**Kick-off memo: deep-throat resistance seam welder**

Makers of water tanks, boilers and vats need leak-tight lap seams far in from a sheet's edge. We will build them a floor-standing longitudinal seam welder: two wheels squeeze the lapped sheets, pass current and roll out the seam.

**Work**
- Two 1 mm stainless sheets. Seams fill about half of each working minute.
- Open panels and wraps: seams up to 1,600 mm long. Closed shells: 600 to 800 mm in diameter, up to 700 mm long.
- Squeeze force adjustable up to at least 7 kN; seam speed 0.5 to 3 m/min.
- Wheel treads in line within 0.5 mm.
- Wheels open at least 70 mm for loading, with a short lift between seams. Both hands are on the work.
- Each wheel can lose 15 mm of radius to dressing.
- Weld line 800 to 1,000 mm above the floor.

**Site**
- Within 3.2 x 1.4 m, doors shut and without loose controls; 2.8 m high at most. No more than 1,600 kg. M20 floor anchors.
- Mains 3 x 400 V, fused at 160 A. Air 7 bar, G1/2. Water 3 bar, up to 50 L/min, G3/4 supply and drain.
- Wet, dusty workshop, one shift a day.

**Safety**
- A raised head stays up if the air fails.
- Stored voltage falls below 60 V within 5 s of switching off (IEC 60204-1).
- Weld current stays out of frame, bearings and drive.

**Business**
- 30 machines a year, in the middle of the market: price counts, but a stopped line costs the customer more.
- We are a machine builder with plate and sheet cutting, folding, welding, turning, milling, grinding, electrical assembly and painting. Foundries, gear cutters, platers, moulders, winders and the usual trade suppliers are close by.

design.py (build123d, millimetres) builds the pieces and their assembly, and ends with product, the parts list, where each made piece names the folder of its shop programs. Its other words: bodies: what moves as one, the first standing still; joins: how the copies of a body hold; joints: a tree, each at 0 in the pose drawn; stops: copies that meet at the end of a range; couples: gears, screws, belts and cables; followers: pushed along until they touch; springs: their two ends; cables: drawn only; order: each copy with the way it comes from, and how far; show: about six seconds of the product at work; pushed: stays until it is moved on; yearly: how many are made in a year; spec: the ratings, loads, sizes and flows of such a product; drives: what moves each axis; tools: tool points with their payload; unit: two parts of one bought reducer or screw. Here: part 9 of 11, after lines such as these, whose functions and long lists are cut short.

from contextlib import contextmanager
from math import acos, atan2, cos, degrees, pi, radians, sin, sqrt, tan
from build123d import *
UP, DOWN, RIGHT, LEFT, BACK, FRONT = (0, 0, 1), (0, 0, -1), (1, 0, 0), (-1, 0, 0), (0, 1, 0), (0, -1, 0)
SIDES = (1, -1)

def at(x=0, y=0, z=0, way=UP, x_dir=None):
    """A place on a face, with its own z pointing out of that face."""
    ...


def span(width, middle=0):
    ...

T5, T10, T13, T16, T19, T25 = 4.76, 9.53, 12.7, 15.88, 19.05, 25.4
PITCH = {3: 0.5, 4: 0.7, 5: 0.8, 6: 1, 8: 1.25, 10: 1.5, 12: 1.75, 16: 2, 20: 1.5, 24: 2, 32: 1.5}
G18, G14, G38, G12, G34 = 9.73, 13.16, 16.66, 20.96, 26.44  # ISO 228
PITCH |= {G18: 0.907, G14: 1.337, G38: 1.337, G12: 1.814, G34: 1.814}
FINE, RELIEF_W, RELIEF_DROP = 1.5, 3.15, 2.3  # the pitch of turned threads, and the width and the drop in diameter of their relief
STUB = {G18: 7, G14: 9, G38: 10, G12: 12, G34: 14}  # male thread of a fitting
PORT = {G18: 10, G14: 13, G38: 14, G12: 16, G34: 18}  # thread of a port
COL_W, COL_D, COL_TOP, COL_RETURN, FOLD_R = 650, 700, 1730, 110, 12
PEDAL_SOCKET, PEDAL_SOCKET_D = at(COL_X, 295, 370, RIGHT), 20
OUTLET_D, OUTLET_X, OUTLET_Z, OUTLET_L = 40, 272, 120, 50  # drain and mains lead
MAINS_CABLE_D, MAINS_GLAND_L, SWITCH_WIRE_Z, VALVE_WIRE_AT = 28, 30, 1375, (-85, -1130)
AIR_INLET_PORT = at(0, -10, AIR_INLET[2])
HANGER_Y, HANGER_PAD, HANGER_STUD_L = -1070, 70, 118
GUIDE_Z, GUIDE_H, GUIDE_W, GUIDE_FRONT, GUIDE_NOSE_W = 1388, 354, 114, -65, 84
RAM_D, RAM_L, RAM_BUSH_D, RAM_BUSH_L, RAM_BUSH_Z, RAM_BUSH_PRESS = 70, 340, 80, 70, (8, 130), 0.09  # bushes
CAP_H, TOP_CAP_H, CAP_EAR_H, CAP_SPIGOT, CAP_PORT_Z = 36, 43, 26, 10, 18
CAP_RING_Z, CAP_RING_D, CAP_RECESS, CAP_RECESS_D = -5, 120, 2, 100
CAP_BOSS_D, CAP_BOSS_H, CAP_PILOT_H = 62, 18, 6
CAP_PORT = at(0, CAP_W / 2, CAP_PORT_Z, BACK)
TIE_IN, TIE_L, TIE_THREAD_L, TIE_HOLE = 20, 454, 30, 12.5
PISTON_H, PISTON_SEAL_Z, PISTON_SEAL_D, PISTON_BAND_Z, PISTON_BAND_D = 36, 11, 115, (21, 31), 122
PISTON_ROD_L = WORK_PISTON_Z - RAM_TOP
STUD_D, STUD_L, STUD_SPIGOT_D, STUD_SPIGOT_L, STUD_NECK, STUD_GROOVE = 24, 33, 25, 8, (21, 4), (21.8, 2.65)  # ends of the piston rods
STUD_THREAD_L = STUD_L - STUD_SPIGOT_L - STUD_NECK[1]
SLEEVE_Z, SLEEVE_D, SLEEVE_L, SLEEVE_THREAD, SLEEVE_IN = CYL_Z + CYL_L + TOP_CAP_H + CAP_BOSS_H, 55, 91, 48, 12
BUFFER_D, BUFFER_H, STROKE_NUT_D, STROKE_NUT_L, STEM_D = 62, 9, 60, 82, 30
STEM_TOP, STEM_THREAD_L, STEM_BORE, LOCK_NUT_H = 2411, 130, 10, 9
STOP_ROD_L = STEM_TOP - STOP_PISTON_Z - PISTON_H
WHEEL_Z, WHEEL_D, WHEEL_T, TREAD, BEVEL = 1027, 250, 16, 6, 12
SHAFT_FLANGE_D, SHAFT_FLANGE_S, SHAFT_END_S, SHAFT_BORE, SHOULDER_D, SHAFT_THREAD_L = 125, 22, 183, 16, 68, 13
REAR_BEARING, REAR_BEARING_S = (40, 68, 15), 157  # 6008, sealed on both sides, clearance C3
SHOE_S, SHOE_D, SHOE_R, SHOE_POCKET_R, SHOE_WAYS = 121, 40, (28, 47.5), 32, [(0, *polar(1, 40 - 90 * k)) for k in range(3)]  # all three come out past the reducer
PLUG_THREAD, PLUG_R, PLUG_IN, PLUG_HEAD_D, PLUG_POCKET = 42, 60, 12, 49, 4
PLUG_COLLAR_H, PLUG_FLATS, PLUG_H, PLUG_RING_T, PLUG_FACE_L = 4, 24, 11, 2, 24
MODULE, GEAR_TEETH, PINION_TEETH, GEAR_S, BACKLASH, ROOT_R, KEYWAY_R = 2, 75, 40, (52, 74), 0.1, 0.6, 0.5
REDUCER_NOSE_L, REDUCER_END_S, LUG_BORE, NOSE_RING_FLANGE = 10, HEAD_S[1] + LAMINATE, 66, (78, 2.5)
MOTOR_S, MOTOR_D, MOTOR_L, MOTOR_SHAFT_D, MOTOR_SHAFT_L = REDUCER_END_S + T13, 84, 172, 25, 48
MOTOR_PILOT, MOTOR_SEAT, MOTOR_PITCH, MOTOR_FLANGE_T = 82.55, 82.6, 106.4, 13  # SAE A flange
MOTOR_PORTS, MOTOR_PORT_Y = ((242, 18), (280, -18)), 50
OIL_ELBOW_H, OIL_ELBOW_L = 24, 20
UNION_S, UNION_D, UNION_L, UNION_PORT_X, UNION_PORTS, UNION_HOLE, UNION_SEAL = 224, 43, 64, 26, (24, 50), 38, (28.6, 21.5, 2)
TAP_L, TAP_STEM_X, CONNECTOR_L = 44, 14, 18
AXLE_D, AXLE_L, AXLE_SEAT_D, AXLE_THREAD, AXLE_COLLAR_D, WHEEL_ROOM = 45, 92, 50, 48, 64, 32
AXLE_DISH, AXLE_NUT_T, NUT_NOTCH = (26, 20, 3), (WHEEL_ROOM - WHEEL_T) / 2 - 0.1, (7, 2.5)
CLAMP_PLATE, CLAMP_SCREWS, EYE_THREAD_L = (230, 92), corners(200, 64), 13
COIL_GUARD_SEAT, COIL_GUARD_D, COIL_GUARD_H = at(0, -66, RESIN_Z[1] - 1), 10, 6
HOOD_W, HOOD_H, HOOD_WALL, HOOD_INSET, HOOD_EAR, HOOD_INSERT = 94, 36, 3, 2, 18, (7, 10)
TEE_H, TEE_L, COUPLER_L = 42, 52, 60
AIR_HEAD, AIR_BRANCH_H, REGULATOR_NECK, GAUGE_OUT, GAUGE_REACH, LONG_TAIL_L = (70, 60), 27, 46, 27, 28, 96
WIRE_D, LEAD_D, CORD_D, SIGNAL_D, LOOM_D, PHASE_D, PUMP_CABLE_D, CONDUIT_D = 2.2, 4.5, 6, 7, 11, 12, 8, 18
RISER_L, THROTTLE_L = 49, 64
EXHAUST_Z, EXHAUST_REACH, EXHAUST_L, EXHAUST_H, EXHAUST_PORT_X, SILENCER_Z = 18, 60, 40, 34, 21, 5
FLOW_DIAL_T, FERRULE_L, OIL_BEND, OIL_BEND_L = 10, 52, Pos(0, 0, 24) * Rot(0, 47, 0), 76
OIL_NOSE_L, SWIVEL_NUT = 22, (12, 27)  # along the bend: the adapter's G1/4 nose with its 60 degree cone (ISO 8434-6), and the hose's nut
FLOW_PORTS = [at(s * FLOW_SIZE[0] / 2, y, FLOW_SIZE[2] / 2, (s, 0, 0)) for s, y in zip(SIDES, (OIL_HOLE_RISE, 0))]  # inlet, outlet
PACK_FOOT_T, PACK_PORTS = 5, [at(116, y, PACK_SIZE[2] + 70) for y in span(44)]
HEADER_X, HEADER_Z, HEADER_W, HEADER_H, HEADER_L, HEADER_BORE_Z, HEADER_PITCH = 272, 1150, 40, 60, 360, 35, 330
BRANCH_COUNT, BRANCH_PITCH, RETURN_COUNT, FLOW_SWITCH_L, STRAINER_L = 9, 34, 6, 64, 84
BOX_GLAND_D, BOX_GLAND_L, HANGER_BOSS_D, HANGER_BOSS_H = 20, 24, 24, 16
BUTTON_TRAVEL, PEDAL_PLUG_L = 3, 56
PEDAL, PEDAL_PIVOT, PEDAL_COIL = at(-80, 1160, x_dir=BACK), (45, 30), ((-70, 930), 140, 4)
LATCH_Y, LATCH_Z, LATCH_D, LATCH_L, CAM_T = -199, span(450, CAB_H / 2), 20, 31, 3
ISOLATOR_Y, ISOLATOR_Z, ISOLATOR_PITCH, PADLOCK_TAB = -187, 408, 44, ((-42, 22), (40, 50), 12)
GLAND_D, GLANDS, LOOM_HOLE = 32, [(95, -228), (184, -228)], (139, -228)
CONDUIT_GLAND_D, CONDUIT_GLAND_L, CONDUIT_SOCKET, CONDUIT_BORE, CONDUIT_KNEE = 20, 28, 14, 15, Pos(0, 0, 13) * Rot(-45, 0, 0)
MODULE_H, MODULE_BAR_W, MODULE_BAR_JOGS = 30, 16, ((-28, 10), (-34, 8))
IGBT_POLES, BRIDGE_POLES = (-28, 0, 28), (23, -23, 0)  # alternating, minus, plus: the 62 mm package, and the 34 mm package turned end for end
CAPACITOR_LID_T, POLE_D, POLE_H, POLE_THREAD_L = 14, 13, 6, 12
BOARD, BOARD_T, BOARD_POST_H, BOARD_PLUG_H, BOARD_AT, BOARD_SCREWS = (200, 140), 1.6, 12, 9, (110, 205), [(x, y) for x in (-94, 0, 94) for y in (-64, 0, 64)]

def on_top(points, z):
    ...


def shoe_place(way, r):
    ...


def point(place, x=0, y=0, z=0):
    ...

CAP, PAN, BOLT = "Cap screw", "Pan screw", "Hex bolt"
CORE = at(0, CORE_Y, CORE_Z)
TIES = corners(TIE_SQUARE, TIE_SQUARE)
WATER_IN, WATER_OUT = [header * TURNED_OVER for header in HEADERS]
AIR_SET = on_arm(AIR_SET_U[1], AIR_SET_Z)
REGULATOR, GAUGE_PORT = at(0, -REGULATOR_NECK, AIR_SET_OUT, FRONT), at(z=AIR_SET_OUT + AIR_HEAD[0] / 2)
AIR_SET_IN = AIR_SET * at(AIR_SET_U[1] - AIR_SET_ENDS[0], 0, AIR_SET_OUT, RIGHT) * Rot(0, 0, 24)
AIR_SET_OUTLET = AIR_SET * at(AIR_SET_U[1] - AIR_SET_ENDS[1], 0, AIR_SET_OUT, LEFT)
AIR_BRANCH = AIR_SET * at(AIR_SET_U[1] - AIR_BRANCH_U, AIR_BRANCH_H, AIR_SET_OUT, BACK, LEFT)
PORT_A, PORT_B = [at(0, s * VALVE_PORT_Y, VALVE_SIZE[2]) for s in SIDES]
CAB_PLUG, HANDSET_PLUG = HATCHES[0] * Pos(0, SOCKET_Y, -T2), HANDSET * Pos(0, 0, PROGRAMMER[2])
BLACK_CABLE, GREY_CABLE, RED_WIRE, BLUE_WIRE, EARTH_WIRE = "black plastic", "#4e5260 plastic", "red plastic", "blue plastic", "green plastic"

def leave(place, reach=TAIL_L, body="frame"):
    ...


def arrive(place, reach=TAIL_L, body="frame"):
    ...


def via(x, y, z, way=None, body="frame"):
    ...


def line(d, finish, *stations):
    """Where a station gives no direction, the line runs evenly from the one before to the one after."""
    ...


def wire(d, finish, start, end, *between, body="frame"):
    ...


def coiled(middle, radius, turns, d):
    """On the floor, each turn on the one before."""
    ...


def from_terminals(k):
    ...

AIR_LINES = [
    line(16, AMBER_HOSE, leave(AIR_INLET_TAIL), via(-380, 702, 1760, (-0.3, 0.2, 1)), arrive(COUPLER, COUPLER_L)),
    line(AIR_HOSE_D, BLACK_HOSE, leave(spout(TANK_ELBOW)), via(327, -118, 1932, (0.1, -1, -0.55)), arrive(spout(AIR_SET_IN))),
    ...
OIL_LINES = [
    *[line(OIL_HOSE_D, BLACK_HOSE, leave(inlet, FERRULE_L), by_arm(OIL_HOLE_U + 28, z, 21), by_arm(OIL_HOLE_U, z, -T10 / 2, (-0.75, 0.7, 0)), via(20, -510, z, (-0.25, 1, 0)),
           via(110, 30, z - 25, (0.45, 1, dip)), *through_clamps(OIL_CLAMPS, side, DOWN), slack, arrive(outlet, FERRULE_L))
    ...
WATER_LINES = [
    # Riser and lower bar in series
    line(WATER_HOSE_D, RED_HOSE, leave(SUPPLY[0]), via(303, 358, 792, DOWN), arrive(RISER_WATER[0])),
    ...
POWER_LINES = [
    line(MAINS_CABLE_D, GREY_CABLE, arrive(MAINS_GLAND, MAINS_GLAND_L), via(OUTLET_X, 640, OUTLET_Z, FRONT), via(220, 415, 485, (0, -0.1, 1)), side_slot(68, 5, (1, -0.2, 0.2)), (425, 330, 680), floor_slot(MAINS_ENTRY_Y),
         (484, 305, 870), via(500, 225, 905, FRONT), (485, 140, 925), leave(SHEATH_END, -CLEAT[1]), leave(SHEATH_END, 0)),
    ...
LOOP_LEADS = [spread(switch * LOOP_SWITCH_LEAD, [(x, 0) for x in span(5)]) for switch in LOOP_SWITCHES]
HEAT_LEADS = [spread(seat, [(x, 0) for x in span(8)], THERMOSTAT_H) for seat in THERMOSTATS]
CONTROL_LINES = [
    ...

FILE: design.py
    # The three flow switches in series, and the transformer's four thermostats in series
    line(LEAD_D, BLACK_CABLE, *from_terminals(7), (230, 295, 740), via(40, 295, 860, (-0.9, 1, -0.4)), via(-200, 350, 900, (-0.3, 0.6, 1)), via(-205, 540, 1005, (0.5, 1, 0.9)), arrive(LOOP_LEADS[0][0], 0)),
    wire(LEAD_D, BLACK_CABLE, LOOP_LEADS[0][1], LOOP_LEADS[1][0], via(-215, 606, 1116, UP)),
    wire(LEAD_D, BLACK_CABLE, LOOP_LEADS[1][1], WATER_OUT * at(0, 52, 38, BACK), via(-222, 606, 1270, UP), *[via(-HEADER_X, y, SWITCH_WIRE_Z, BACK) for y in (COL_D - 30, COL_D)]),
    line(LEAD_D, BLACK_CABLE, *from_terminals(8), (240, 295, 740), via(55, 300, 860, (-1, 0.2, -0.3)), via(-20, 325, 930, (-1, 0, 0.8)), arrive(HEAT_LEADS[2][0], 0)),
    wire(LEAD_D, BLACK_CABLE, HEAT_LEADS[2][1], HEAT_LEADS[1][0], via(-105, 330, 950, LEFT), via(-140, 330, 1000, UP), via(-140, 280, 1120, (-0.1, -1, 0.2)), via(-70, 195, 1115, (1, 0.1, -0.3))),
    wire(LEAD_D, BLACK_CABLE, HEAT_LEADS[1][1], HEAT_LEADS[0][1], via(70, 200, 1115, (1, -0.2, 0.3)), via(135, 270, 1125, (-0.2, 1, 0.1)), via(100, 330, 1125, (-1, 0.2, -0.2))),
    wire(LEAD_D, BLACK_CABLE, HEAT_LEADS[0][0], CORE * COIL_GUARD_SEAT * Pos(0, 0, COIL_GUARD_H), (33, 381, 1145)),
    # The pedal's lead is 4.5 m long and reaches past the wheels; it lies coiled behind the column
    line(SIGNAL_D, BLACK_CABLE, leave(PEDAL_SOCKET, PEDAL_PLUG_L), via(420, 325, 330, (0.4, 1, -1)), (425, 405, 260), (400, 540, 160), (350, 665, 115), (275, 760, 60), *coiled(*PEDAL_COIL, SIGNAL_D),
         arrive(PEDAL * at(0, 0, 45, FRONT), 0)),

    line(CORD_D, BLACK_CABLE, leave(HANDSET_PLUG, 28), via(643, -30, 1325, (1, -0.6, 0)), via(695, -15, 1245, (0.2, 0.1, -1)), (691, -8, 1070), (685, -20, 921), (666, -20, 750), (656, -20, 600), (642, -20, 363), (618, -20, 232), (563, -30, 108),
         (528, -268, 5), via(659, -361, 4, RIGHT), via(826, -198, 4, BACK), (785, -70, 12), (689, -10, 99), (623, 0, 242), (585, -10, 422), (582, -10, 615), (606, -10, 778), arrive(CAB_PLUG * at(0, -38, 8, FRONT), 0)),
]
CABLES = AIR_LINES + OIL_LINES + WATER_LINES + POWER_LINES + CONTROL_LINES


# ---------------------------------------------------------------- pieces
BLUE, ORANGE = "#0668b8 paint", "#d2622a plastic"
S235, DC01, C45, CU, CU_CR, BRONZE, ALU, BRASS, PHENOLIC = "mild steel S235", "steel DC01", "steel C45", "copper ETP", "copper CuCr1Zr", "phosphor bronze", "aluminium 6061-T6", "brass C360", "phenolic laminate"
CAST_BRASS = "brass CC754S"


def thread(male, d, depth, place=None, pitch=None):
    place = place or at()
    return {"male": male, "d": d, "pitch": pitch or PITCH[d], "from": point(place), "to": point(place, z=-depth)}


def stub(d, place=None):
    return thread(True, d, STUB[d], place)


def ports(d, *places, depth=None):
    return [thread(False, d, depth or PORT[d], place) for place in places]


def bought(name, finish, material, grams, *threads):
    return {"bought": name, "finish": finish, "material": material, "grams": grams} | ({"threads": list(threads)} if threads else {})


MADE = [
    (S235, BLUE, "Base plate, Column right, Column left, Column roof, Rear rail, Transformer deck, Upper arm right, Upper arm left, Rear arm rib, Front arm rib, Hanger pad, Upper arm nose, "
                 "Lower arm side, Lower arm web, Lower arm deck, Lower arm nose, Prop pad, Prop head, Prop post, Prop foot, Cabinet shelf, Shelf end, Guide bracket, Box hanger"),
    (ALU, BLUE, "Gland plate"),  # non-magnetic, as each single-core primary lead has a gland of its own
    (S235, BLUE, "Panel post, Arm diaphragm, Arm gusset, Bar beam, Knee gusset, Knee bulkhead, Hose rail, Receiver shell, Receiver socket, Receiver foot, Air inlet, Drain outlet, Earth boss, Hanger boss"),
    (DC01, BLUE, "Rear cover, Receiver head, Cabinet back, Cabinet front side, Cabinet rear side, Cabinet roof, Roof plate, Cabinet floor, Cabinet foot, Cabinet door, Door frame, Programmer pocket, Blank hatch"),
    (DC01, "#dfe1e6 paint", "Socket hatch"),
    ("galvanised steel DX51D", "zinc steel", "Mounting panel"),
    ("cast iron", BLUE, "Ram housing"),
    (S235, "zinc steel", "Motor plate, Core yoke, Core cradle"),
    ("structural steel S355", "zinc steel", "Upper diode clamp, Lower diode clamp"),  # 170 MPa under the springs' 48 kN
    (C45, "chrome", "Ram, Guide rod, Ram flange, Piston rod, Stop rod, Stop sleeve"),
    (C45, "zinc steel", "Tie rod, Pressure pad"),
    (C45, "blackened steel", "Stroke nut, Wheel gear, Pinion"),
    ("stainless steel 304", "stainless steel", "Drive guard, Name plate, Rating plate, Front plate, Serial plate"),
    (ALU, "aluminium", "Cylinder tube, Bottom cap, Top cap, Piston, Valve base, Cover post"),
    (CU, "copper", "Lower bar, Upper bar, Riser bar, Conductor plate, Head plate, Contact shoe, Secondary turn, Upper turn, Anode plate, Tap link, Tap post, Cathode plate, Link bar, Module bar, Plus module bar, "
                   "Cooling tube, Coil link, Middle link, Coil terminal, Plus strap, Minus strap, Strap spacer, Earth bar, Cold plate"),
    (CU_CR, "copper", "Upper wheel, Lower wheel, Wheel shaft, Lower axle, Head cover"),
    (CAST_BRASS, "bronze", "Head housing, Lower trough"),
    (BRONZE, "bronze", "Axle cap, Ram bush"),
    (BRASS, "brass", "Shoe plug, Axle nut, Tap holder, Water header"),
    ("fine silver", "silver", "Silver facing"),
    ("spring steel", "steel", "Shoe spring"),
    (PHENOLIC, ORANGE, "Upper throat cover, Lower throat cover, Nose insulator, Lower bar insulator, Beam insulator, Clamp insulator, Drive insulator"),
    (PHENOLIC, "#4a3c30 plastic", "Nose bush, Trough bush, Hanger bush, Beam bush, Bar stop, Front liner, Rear liner, Bearing retainer, Drive bush, Nose ring"),
    ("PA6 cast", "white plastic", "Stop buffer, Stop tube"),
    ("rubber PU", "#c98a2b rubber", "Piston bumper"),
    ("PC V0", "clear", "Link cover"),
    ("G10 laminate", "#b9c48a plastic", "Coil spacer, Bar pad"),
    ("cast epoxy", "#7a3a28 plastic", "Coil casting"),
    ("PA12", "#d4d4d6 plastic", "Terminal cover"),
    ("insulation winding", "#c9b27a plastic", "Core sleeve"),
    ("copper winding", "copper", "Primary coil"),
    ("grain-oriented electrical steel", "steel", "Core half"),
    ("foam", "black rubber", "Door gasket"),
    ("rubber NBR", "black rubber", "Guard seal"),
    ("FR4", "#1d6b3a plastic", "Control board"),
]
CUT_THREADS = {
    "Ram housing": [thread(False, 12, TIE_IN + 3, p) for p in on_top(TIES, GUIDE_H)],
    "Tie rod": [thread(True, 12, TIE_THREAD_L, p) for p in (at(way=DOWN), at(z=TIE_L))],
    "Ram": [thread(False, STUD_D, STUD_L - STUD_SPIGOT_L + 3, at(z=RAM_L - STUD_SPIGOT_L - 1))],
    "Piston": [thread(False, STUD_D, PISTON_H - CAP_RECESS - STUD_SPIGOT_L - 1, at(z=PISTON_H - CAP_RECESS))],
    "Piston rod": [thread(True, STUD_D, STUD_THREAD_L, p) for p in (at(z=-STUD_L, way=DOWN), at(z=PISTON_ROD_L + STUD_L))],
    "Stop rod": [thread(True, STUD_D, STUD_THREAD_L, at(z=-STUD_L, way=DOWN)), thread(True, STEM_D, STEM_THREAD_L, at(z=STOP_ROD_L), FINE)],
    "Stroke nut": [thread(False, STEM_D, STROKE_NUT_L / 2, at(z=STROKE_NUT_L), FINE)],
    "Stop sleeve": [thread(True, SLEEVE_THREAD, SLEEVE_IN, pitch=FINE)],
    "Top cap": [thread(False, SLEEVE_THREAD, SLEEVE_IN + 1, at(z=TOP_CAP_H + CAP_BOSS_H), FINE), *ports(G38, CAP_PORT)],
    "Bottom cap": ports(G38, CAP_PORT),
    "Air inlet": ports(G12, AIR_INLET_PORT),
    "Drain outlet": ports(G34, at(z=OUTLET_L)),
    "Water header": ports(G34, at(way=DOWN)),
    "Wheel shaft": [thread(True, REAR_BEARING[0], SHAFT_THREAD_L, at(z=SHAFT_END_S), FINE)],
    "Head housing": [thread(False, PLUG_THREAD, PLUG_IN, shoe_place(way, PLUG_R - PLUG_RING_T), FINE) for way in SHOE_WAYS],
    "Shoe plug": [thread(True, PLUG_THREAD, PLUG_IN, pitch=FINE)],
    "Lower axle": [thread(True, AXLE_THREAD, (WHEEL_ROOM - WHEEL_T) / 2, at(z=WHEEL_ROOM / 2 - 0.1), FINE)],
    "Axle nut": [thread(False, AXLE_THREAD, AXLE_NUT_T, at(way=DOWN), FINE)],
}
STEEL, BLACK, GREY = "zinc steel", "black plastic", "#d4d4d6 plastic"
MOTOR = "hydraulic orbital motor 125 cm3, SAE A flange, shaft 25, with cross-port relief valve set to 15 bar"
REDUCER = "planetary reducer 80, 5:1, SAE A input"
UNION = "two-way rotary union G1/2 with torque lug and siphon tube"
VALVE = "5/2 solenoid air valve G3/8, 24 V 3 W"
AIR_UNIT = "filter, regulator and lubricator G3/8 with branch and brackets"
FLOW = "pressure-compensated flow control valve with check G1/4, 0.3 to 8 L/min"
LINK_HOSE = "jointed coolant hose 1/4 in with G1/4 connector and flare nozzle"
BOX_UNIT = "ABS enclosure 220 x 150 x 120, IP65"
HANDSET_UNIT = "weld programmer 24 V 2 W"
BREAKER_UNIT = "moulded-case circuit breaker 3-pole 400 V 250 A, release set to 125 A, with rotary drive and supply-side terminal shroud"
HANDLE_UNIT = "door-interlocked rotary handle"
CAPACITOR_UNIT = "film capacitor 800 V 480 uF, stud M12"
SELECTOR_UNIT, STOP_UNIT, START_UNIT = "selector switch 22 mm, two positions", "stop push button 22 mm, red, spring return", "push button 22 mm, green, spring return"
PEDAL_UNIT, HINGE_UNIT, LATCH_UNIT = "guarded foot switch 24 V, spring return", "cabinet hinge 38 with stop at 180 degrees", "quarter-turn latch M20"
WATER_TAP, AIR_TAP_UNIT, GAUGE_UNIT = "mini ball valve G1/4", "ball valve G1/4, venting", "pressure gauge 50, 10 bar, G1/4"
TAP_THREADS = [stub(G14), *ports(G14, at(z=TAP_L))]
DEVICE_THREAD = thread(True, 22, 18, pitch=1)
IGBT_THREADS, BRIDGE_THREADS = [[thread(False, 6, 14, at(0, y, MODULE_H)) for y in poles] for poles in (IGBT_POLES, BRIDGE_POLES)]
BOUGHT = {
    "Lifting eye": bought("eye bolt DIN 580 M16", STEEL, S235, 280, thread(True, 16, 27)),
    "Cabinet eye": bought("eye bolt DIN 580 M8", BLUE, S235, 60, thread(True, 8, EYE_THREAD_L)),
    "Transformer eye": bought("eye bolt DIN 580 M8, zinc plated", STEEL, S235, 60, thread(True, 8, EYE_THREAD_L)),
    "Hose clamp": bought("twin clamp DIN 3015-3, 2 x 17, with cover plate", "#2f7d46 plastic", "PP", 45),
    "Loom clamp": bought("twin clamp DIN 3015-3, 2 x 11, with cover plate", "#2f7d46 plastic", "PP", 50),
    "Hose clip": bought("worm-drive hose clip DIN 3017, 10 to 16", "stainless steel", "stainless steel 304", 10),
    "Cover washer": bought("wide washer ISO 7093 M6", STEEL, S235, 3),
    "Pinion washer": bought("shaft end washer 6.6 x 28 x 3", STEEL, S235, 13),
    "Disc spring": bought("disc spring DIN 2093, 70 x 35.5 x 4, free height 5.8", "blackened steel", "spring steel", 90),
    "Hanger stud": {"bought": f"ROD M12x{HANGER_STUD_L}"},
    "Stroke lock nut": bought("thin lock nut M30x1.5", STEEL, S235, 55, thread(False, STEM_D, LOCK_NUT_H, at(way=DOWN), FINE)),
    "Shaft nut": bought("self-locking shaft nut M40 x 1.5, sizes of KM8", "steel", C45, 85, thread(False, 40, 9, at(way=DOWN), FINE)),
    "Stack dowel": bought("dowel pin ISO 2338 10x60, stainless", "stainless steel", "stainless steel 304", 37),
    "Head dowel": bought("dowel pin ISO 2338 10x40, stainless", "stainless steel", "stainless steel 304", 25),
    "Union seal": bought("sealing ring for G1/2, 21.5 x 28.6 x 2", "copper", "copper", 5),
    "Union stay": bought("insulating hexagon spacer M6 x 30, polyamide", "white plastic", "PA6", 3, thread(True, 6, 10)),
    "Grease vent": bought("grease relief valve M6, opens at 0.3 bar", "stainless steel", "stainless steel 304", 4, thread(True, 6, 5)),
    "Gear key": bought("parallel key DIN 6885 A 16x10x25", "steel", C45, 27),
    "Pinion key": bought("parallel key DIN 6885 A 6x6x28", "steel", C45, 8),
    "Shoe pin": bought("dowel pin ISO 2338 3x16, stainless", "stainless steel", "stainless steel 304", 1),
    "Wheel pin": bought("spring pin ISO 8752 4x16, stainless", "stainless steel", "stainless steel 304", 1),
    "Diode pin": bought("dowel pin ISO 2338 3x30, stainless", "stainless steel", "stainless steel 304", 2),
    "Rod bush": bought("wrapped bronze bush 32 x 36 x 25", "bronze", BRONZE, 45),
    "Guide bush": bought("wrapped bronze bush 32 x 36 x 20", "bronze", BRONZE, 36),
    "Ram wiper": bought("metal-cased wiper 70 x 84 x 8", "black rubber", "rubber NBR", 22),
    "Rod wiper": bought("metal-cased wiper 32 x 40 x 4", "black rubber", "rubber NBR", 5),
    "Wear band": bought("PTFE guide band 10 x 1.5, cut to length", "#5a4632 plastic", "PTFE", 17) | {"flexible": True},
    "Contact band": bought("louvred contact band 12.5 wide, silver-plated, cut to length", "silver", BRONZE, 3) | {"flexible": True},
    "Cap ring": {"bought": "ORING 120x3", "material": "rubber NBR"},
    "Piston ring": {"bought": "ORING 115x5.7", "material": "rubber NBR"},
    "Rod ring": {"bought": "ORING 31.5x3", "material": "rubber NBR"},
    "Stud ring": {"bought": "ORING 21.5x2", "material": "rubber NBR"},
    "Plug ring": bought("sealing ring DIN 7603 A 42 x 49", "copper", "copper", 9),
    "Face ring": {"bought": "ORING 70x3", "material": "rubber EPDM"},
    "Shaft seal": bought("radial shaft seal 50 x 65 x 8", "black rubber", "rubber NBR", 20),
    "Front bearing inner": {"bought": "BEARING 6012"},  # both bearings are bought as 2RS C3
    "Front bearing outer": {"bought": "BEARING 6012"},
    "Rear bearing inner": {"bought": "BEARING 6008"},
    "Rear bearing outer": {"bought": "BEARING 6008"},
    "Oil cup": bought("elbow oil cup G1/8", "chrome", BRASS, 25, stub(G18)),
    "Grease nipple": bought("grease nipple DIN 71412 M6, stainless", "stainless steel", "stainless steel 304", 4, thread(True, 6, 5)),
    "Shunt": bought("flexible shunt of 0.2 copper foils, 150 x 15, press-welded ends", "copper", CU, 11300),
    "Cathode link": bought("flexible link of 0.2 copper foils, 150 x 15, press-welded and silvered ends", "copper", CU, 5200),
    "Anode link": bought("flexible link of 0.2 copper foils, 76 x 15, press-welded ends, milled flat and silvered", "copper", CU, 2850),
    "Diode": bought("welding disc diode 200 V 7 kA", "chrome", CU, 140),
    "Oil motor": bought(MOTOR, "black paint", "cast iron", 6400, *ports(G14, *[at(-MOTOR_PORT_Y, -z, s - MOTOR_S, LEFT) for s, z in MOTOR_PORTS])),
    "Motor shaft": bought(MOTOR, "steel", C45, 350),
    "Reducer": bought(REDUCER, "blackened steel", C45, 2400, *[thread(False, 12, 18, at(0, y, REDUCER_END_S)) for y in span(MOTOR_PITCH)]),
    "Reducer input": bought(REDUCER, "steel", C45, 340),
    "Reducer output": bought(REDUCER, "steel", C45, 290, thread(False, 6, 17, at(z=GEAR_S[0] + 0.5, way=DOWN))),
    "Water union": bought(UNION, "brass", BRASS, 750, *ports(G18, *[at(UNION_PORT_X, 0, z, RIGHT) for z in UNION_PORTS])),
    "Union rotor": bought(UNION, "stainless steel", "stainless steel 304", 110, stub(G12)),
    "Motor elbow": bought("hydraulic elbow G1/4 with bonded seal", "chrome", S235, 90, stub(G14), stub(G14, at(OIL_ELBOW_L, 0, OIL_ELBOW_H, LEFT))),
    "Hose sleeve": bought("non-conductive hydraulic hose end G1/4 in a PVC sleeve", "#d6d04e plastic", "PVC", 220, *ports(G14, at(way=DOWN))),
    "Sleeve tie": bought("cable tie 4.8", "white plastic", "PA6", 1),
    "Water tap": bought(WATER_TAP, "brass", BRASS, 70, *TAP_THREADS),
    "Water tap lever": bought(WATER_TAP, "#b3262c paint", "zinc", 6),
    "Nozzle connector": bought(LINK_HOSE, "#f06a22 plastic", "acetal (POM)", 5, stub(G14)),
    "Front link hose": bought(LINK_HOSE, "#0a74cc plastic", "acetal (POM)", 45),
    "Rear link hose": bought(LINK_HOSE, "#0a74cc plastic", "acetal (POM)", 35),
    "Flare nozzle": bought(LINK_HOSE, "#f06a22 plastic", "acetal (POM)", 6),
    "Inlet tee": bought("tee G1/4 on a G3/8 nipple", STEEL, S235, 130, stub(G38), *ports(G14, *[at(s * TEE_L / 2, 0, TEE_H, (s, 0, 0)) for s in SIDES])),
    "Air tap": bought(AIR_TAP_UNIT, "brass", BRASS, 80, *TAP_THREADS),
    "Air tap lever": bought(AIR_TAP_UNIT, "#b3262c paint", "zinc", 9),
    "Air coupler": bought("quick coupler G1/4 with hose tail 12 and clip", "chrome", S235, 95, stub(G14)),
    "Safety valve": bought("safety valve G1/4, 10 bar", "brass", BRASS, 55, stub(G14)),
    "Drain cock": bought("drain cock G3/8", "brass", BRASS, 45, stub(G38)),
    "Air tail": bought("hose tail G3/8 x 12 with worm clip", STEEL, S235, 50, stub(G38)),
    "Long air tail": bought("extension G3/8, nickel-plated brass, with hose tail 12 and worm clip", "chrome", BRASS, 130, stub(G38)),
    "Holding valve": bought("pilot-operated check valve G3/8 with manual release, push-in pilot 4, hose tail 12 and worm clip", "chrome", BRASS, 210, stub(G38)),
    "Air elbow": bought("elbow hose tail G3/8 x 12 with worm clip", STEEL, S235, 85, stub(G38)),
    "Air bend": bought("45 degree hose tail G3/8 x 12 with worm clip", STEEL, S235, 70, stub(G38)),
    "Air set": bought(AIR_UNIT, "aluminium", "aluminium A380", 1750, *ports(G38, *[AIR_SET.inverse() * p for p in (AIR_SET_IN, AIR_SET_OUTLET, AIR_BRANCH)]), *ports(G14, GAUGE_PORT)),
    "Regulator knob": bought(AIR_UNIT, BLACK, "acetal (POM)", 60),
    "Gauge elbow": bought("street elbow G1/4", "brass", BRASS, 70, stub(G14), *ports(G14, at(-GAUGE_REACH, 0, GAUGE_OUT, LEFT))),
    "Gauge": bought(GAUGE_UNIT, "black paint", S235, 85, stub(G14)),
    "Gauge dial": bought(GAUGE_UNIT, "white paint", ALU, 6),
    "Gauge window": bought(GAUGE_UNIT, "clear", "PC", 3),
    "Air valve": bought(VALVE, "#dcdcd8 paint", "aluminium A380", 400, *ports(G38, PORT_A, PORT_B)),
    "Air valve cap": bought(VALVE, BLACK, "PA6-GF30", 40),
    "Air valve coil": bought(VALVE, BLACK, "PA6-GF30", 160),
    "Port plug": bought("screw plug DIN 908 G3/8", "brass", BRASS, 25, stub(G38)),
    "Water plug": bought("screw plug DIN 908 G1/8", "brass", BRASS, 7, stub(G18)),
    "Port riser": bought("long nipple G3/8 with push-in branch 4", "brass", BRASS, 120, stub(G38), stub(G38, at(z=RISER_L, way=DOWN))),
    "Speed controller": bought("one-way air throttle G3/8", "#a5a498 paint", "aluminium A380", 170, *ports(G38, at(z=THROTTLE_L), at(way=DOWN))),
    "Exhaust elbow": bought("male elbow G3/8 with union", "brass", BRASS, 180, stub(G38), stub(G38, at(EXHAUST_REACH, 0, EXHAUST_Z, LEFT))),
    "Quick exhaust": bought("quick exhaust valve G3/8", "black paint", "aluminium A380", 110, *ports(G38, at(way=LEFT), at(EXHAUST_PORT_X, 0, -EXHAUST_H / 2, DOWN), depth=11), *ports(G14, at(EXHAUST_L, 0, SILENCER_Z, RIGHT), depth=10)),
    "Silencer": bought("throttling silencer G1/4", "brass", BRASS, 45, stub(G14)),
    "Small silencer": bought("sintered silencer G1/8", "brass", BRASS, 12, stub(G18)),
    "Flow control": bought(FLOW, "steel", C45, 1900, *ports(G14, *FLOW_PORTS)),
    "Flow knob": bought(FLOW, BLACK, "PA6", 30),
    "Oil hose end": bought("crimped hose end G1/4, straight, with swivel stud", STEEL, S235, 80, stub(G14)),
    "Oil hose bend": bought("45 degree adapter G1/4 with adjustable stud", STEEL, S235, 70, stub(G14), stub(G14, OIL_BEND * at(z=OIL_NOSE_L - STUB[G14], way=DOWN))),
    "Swivel hose end": bought("crimped hose end with swivel nut G1/4", STEEL, S235, 80, *ports(G14, at(z=SWIVEL_NUT[0], way=DOWN), depth=OIL_NOSE_L - SWIVEL_NUT[0])),
    "Power pack": bought("hydraulic power pack 400 V 370 W, 6 L/min, 25 bar, 18 L tank, relief and 4/3 valve 24 V", "dark grey paint", S235, 30000, *ports(G14, *PACK_PORTS)),
    "Water tail": bought("hose tail G1/8 x 9 with worm clip", "brass", BRASS, 25, stub(G18)),
    "Water elbow": bought("elbow hose tail G1/8 x 9 with worm clip", "brass", BRASS, 40, stub(G18)),
    "Bath elbow": bought("constant-flow valve G1/8, 2 L/min, with elbow hose tail 9 and worm clip", "brass", BRASS, 60, stub(G18)),
    "Flood tail": bought("long hose tail G1/4 x 10 with worm clip", "brass", BRASS, 45, stub(G14)),
    "Drain tail": bought("brass hose tail G3/8 x 12 with worm clip", "brass", BRASS, 45, stub(G38)),
    "Mains tail": bought("hose tail G3/4 x 20 with worm clip", "brass", BRASS, 130, stub(G34)),
    "Flow switch": bought("water flow switch G3/4, 24 V, 15 L/min", "brass", BRASS, 380, stub(G34), *ports(G34, at(z=FLOW_SWITCH_L))),
    "Loop switch": bought("piston flow switch G1/8, 24 V, 2.5 L/min, with hose tail 9 and worm clip", "brass", BRASS, 120, stub(G18)),
    "Strainer": bought("Y strainer G3/4, mesh 0.5", "brass", BRASS, 290, stub(G34), *ports(G34, at(z=STRAINER_L))),
    "Pressure switch": bought("air pressure switch G1/8, 24 V, adjustable 1 to 10 bar, set to close at 4 bar", "brass", BRASS, 60, stub(G18)),
    "Taper plug": bought("pipe plug DIN 906 R1/8", STEEL, S235, 3, stub(G18)),
    "Operator box": bought(BOX_UNIT, GREY, "ABS", 290),
    "Operator lid": bought(BOX_UNIT, GREY, "ABS", 230),
    "Lid pin": bought(BOX_UNIT, "stainless steel", "stainless steel 304", 2),
    "Selector bezel": bought(SELECTOR_UNIT, BLACK, "PA6", 12, DEVICE_THREAD),
    "Selector knob": bought(SELECTOR_UNIT, BLACK, "PA6", 8),
    "Stop bezel": bought(STOP_UNIT, "#e8323c plastic", "PA6", 12, DEVICE_THREAD),
    "Stop button": bought(STOP_UNIT, "#e8323c plastic", "PC", 6),
    "Start bezel": bought(START_UNIT, BLACK, "PA6", 12, DEVICE_THREAD),
    "Start button": bought(START_UNIT, "#0fa565 plastic", "PC", 6),
    **{f"{name} contacts": bought(unit, "dark grey plastic", "PA6 V0", 30, thread(False, 22, 17, at(way=DOWN), 1)) for name, unit in (("Selector", SELECTOR_UNIT), ("Stop", STOP_UNIT), ("Start", START_UNIT))},
    "Box terminals": bought("terminal strip 14 x 1.5 mm2 with adhesive foot", "white plastic", "PA6 V0", 35),
    "Grommet": bought("cable grommet for a 26 hole", "black rubber", "rubber EPDM", 3),
    "Hose grommet": bought("open grommet for a 60 hole", "black rubber", "rubber EPDM", 7),
    "Oil grommet": bought("open grommet for a 34 hole", "black rubber", "rubber NBR", 4),
    "Slot trim": bought("rubber edge trim for 10 plate, 450 long", "black rubber", "rubber EPDM", 25),
    "Arm way trim": bought("rubber edge trim for 10 plate, 950 long", "black rubber", "rubber EPDM", 50),
    "Hose tie": bought("cable tie 4.8 x 160", "white plastic", "PA6", 1),
    "Loom tie": bought("cable tie 4.8 x 120", "white plastic", "PA6", 1),
    "Earth lug": bought("earth ring lug M6, serrated", "tinned copper", CU, 8),
    "Thermostat": bought("thermostat 24 V, opens at 70 C, stud M4", "brass", BRASS, 12, thread(True, 4, 6)),
    "Coil thermostat": bought("winding thermostat 24 V, opens at 130 C, in an insulating cap", "white plastic", "PBT-GF30 V0", 1),
    "Current coil": bought("clip-on current sensor coil, 150 mV/kA", BLACK, "PVC", 160),
    "Pedal socket": bought("round connector M20, 4-pole, with its plug", "chrome", "zinc", 60, thread(True, PEDAL_SOCKET_D, T10, pitch=FINE)),
    "Pedal": bought(PEDAL_UNIT, "#d9a81e paint", "aluminium A380", 1200),
    "Pedal treadle": bought(PEDAL_UNIT, BLACK, "PA6-GF30", 180),
    "Mains block": bought("fused terminal box 400 V 10 A", "#7a4f5c plastic", "PC V0", 150),
    "Hinge leaf": bought(HINGE_UNIT, "black paint", S235, 60),
    "Hinge knuckle": bought(HINGE_UNIT, "black paint", S235, 18),
    "Latch body": bought(LATCH_UNIT, "black paint", "zinc", 50, thread(True, LATCH_D, LATCH_L - 1, pitch=FINE)),
    "Latch barrel": bought(LATCH_UNIT, "blackened steel", "zinc", 35, thread(False, 5, 12, at(z=0.2 - LATCH_L - CAM_T, way=DOWN))),
    "Latch nut": bought("latch nut M20x1.5", STEEL, S235, 12, thread(False, LATCH_D, 5, at(way=DOWN), FINE)),
    "Latch cam": bought("latch cam 58, square 8", STEEL, S235, 28),
    "Isolator base": bought(HANDLE_UNIT, BLACK, "PA6-GF30", 70, *[thread(False, 5, 12, at(0, y, 0, DOWN)) for y in span(ISOLATOR_PITCH)]),
    "Isolator handle": bought(HANDLE_UNIT, "#38343a plastic", "PA6-GF30", 90),
    "Cable gland": bought("cable gland M32x1.5", "white plastic", "PA6", 35, thread(True, GLAND_D, 10, pitch=FINE)),
    "Box gland": bought("cable gland M20x1.5", "white plastic", "PA6", 10, thread(True, BOX_GLAND_D, 9)),
    "Mains gland": bought("cable gland M40x1.5", "white plastic", "PA6", 55, thread(True, OUTLET_D, 18, pitch=FINE)),
    "Mains gland nut": bought("gland lock nut M40x1.5", "white plastic", "PA6", 8, thread(False, OUTLET_D, 7, at(way=DOWN), FINE)),
    "Conduit gland": bought("45 degree conduit gland M20x1.5 for conduit 18, with conduit seal and sealing washer, IP66", "#8e887c plastic", "PA6", 15, thread(True, CONDUIT_GLAND_D, 10)),
    "Conduit gland nut": bought("gland lock nut M20x1.5", "white plastic", "PA6", 2, thread(False, CONDUIT_GLAND_D, 6, at(way=DOWN))),
    "Programmer socket": bought("panel socket, 20-pole", BLACK, "PBT-GF30 V0", 10),
    "Angled plug": bought("angled plug, 20-pole", "#34343a plastic", "ABS", 25),
    "Straight plug": bought("straight plug, 20-pole", "#34343a plastic", "ABS", 20),
    "Programmer": bought(HANDSET_UNIT, "#b4b4b0 plastic", "ABS", 380),
    "Programmer bezel": bought(HANDSET_UNIT, "#555a6c plastic", "PC", 5),
    "Programmer display": bought(HANDSET_UNIT, "#35604a plastic", "glass", 8),
    "Breaker": bought(BREAKER_UNIT, "dark grey plastic", "BMC", 2000),
    "Breaker shaft": bought(BREAKER_UNIT, STEEL, S235, 220),
    "IGBT module": bought("IGBT half bridge 1200 V 600 A with gate driver", "white plastic", "PBT-GF30 V0", 380, *IGBT_THREADS),
    "Bridge module": bought("thyristor and diode module 1600 V 160 A with opto-coupled soft-start trigger", "white plastic", "PBT-GF30 V0", 170, *BRIDGE_THREADS),
    "Capacitor": bought(CAPACITOR_UNIT, "aluminium", ALU, 610, thread(True, 12, 16)),
    "Capacitor lid": bought(CAPACITOR_UNIT, BLACK, "PBT-GF30 V0", 65),
    "Capacitor terminal": bought(CAPACITOR_UNIT, "brass", BRASS, 13, thread(False, 5, POLE_THREAD_L)),
    "Snubber": bought("IGBT snubber capacitor 1200 V 2 uF, polypropylene film, tabs for M6", "#3a6ea8 plastic", "PBT-GF30 V0", 60),
    "Board post": bought("hexagon spacer M3 x 12, male and female", "brass", BRASS, 3, thread(True, 3, 5), thread(False, 3, 7, at(z=BOARD_POST_H))),
    "DIN rail": bought("DIN rail 35 x 7.5", STEEL, S235, 75),
    "Power supply": bought("rail power supply 400 V to 24 V 120 W", "aluminium", ALU, 600),
    "Pump contactor": bought("motor starter 400 V 1.2 A with overload relay, coil 24 V", GREY, "PA6 V0", 380),
    "Safety relay": bought("safety relay 24 V 2 W", "#e2c21c plastic", "PA6 V0", 190),
    "Terminal row": bought("three-tier rail terminals 2.5 mm2, row of 12", "grey plastic", "PA6 V0", 220),
    "Fuse rail": bought("short DIN rail 35 x 7.5", STEEL, S235, 40),
    "Pump fuses": bought("fuse holder 10 x 38, 3-pole, with fuses 500 V 4 A aM", GREY, "PA6 V0", 190),
    "Supply fuses": bought("fuse holder 10 x 38, 2-pole, with fuses 500 V 2 A gG", GREY, "PA6 V0", 125),
    "Bleeder": bought("aluminium-housed resistor 22 kOhm with potted leads, rated for 50 watts", "#c9a64a paint", ALU, 35),
    "Dump resistor": bought("aluminium-housed resistor 680 Ohm with potted leads, rated for 50 watts and pulses of 500 J", "#c9a64a paint", ALU, 35),
    "Dump relay": bought("sealed DC relay, break contact 1000 V 2 A, auxiliary make contact, coil 24 V 2 W", BLACK, "PBT-GF30 V0", 90),
    "Primary sensor": bought("Hall-effect current sensor 800 A, 1.56 mV/A, supply 5 V, window 25", "#3a6ea8 plastic", "PBT-GF30 V0", 60),
    "Mains cleat": bought("cable clamp 28, strain relief", BLACK, "PA6-GF30 V0", 75),
    "Entry seal": bought("membrane grommet for a slot 150 x 40", "black rubber", "rubber EPDM", 35),
    "Wiring duct": bought("slotted wiring duct 40 x 40 with lid, self-adhesive", "grey plastic", "PVC", 95),
    "Lead clip": bought("cable clamp 13, self-adhesive", "white plastic", "PA6", 2),
    "Cover insert": bought("closed threaded insert DIN 16903 M4", "brass", BRASS, 2.5, thread(False, 4, HOOD_INSERT[1] - 2)),
    "Power lug": bought("crimped cable lug 70 mm2, M8", "tinned copper", CU, 45),
    "Inverter lug": bought("crimped cable lug 70 mm2, M6, angled", "tinned copper", CU, 42),
    "Phase lug": bought("crimped cable lug 35 mm2, M6, angled", "tinned copper", CU, 20),
}
STANDARDS = {CAP: "ISO4762", PAN: "ISO7045", BOLT: "ISO4017", "Nut": "ISO4032", "Clinch nut": "CLINCH", "Washer": "ISO7089"}
PIECES = {name: {"folder": name.lower().replace(" ", "_"), "material": material, "finish": finish} for material, finish, names in MADE for name in names.split(", ")}
for name, threads in CUT_THREADS.items():
    PIECES[name]["threads"] = threads
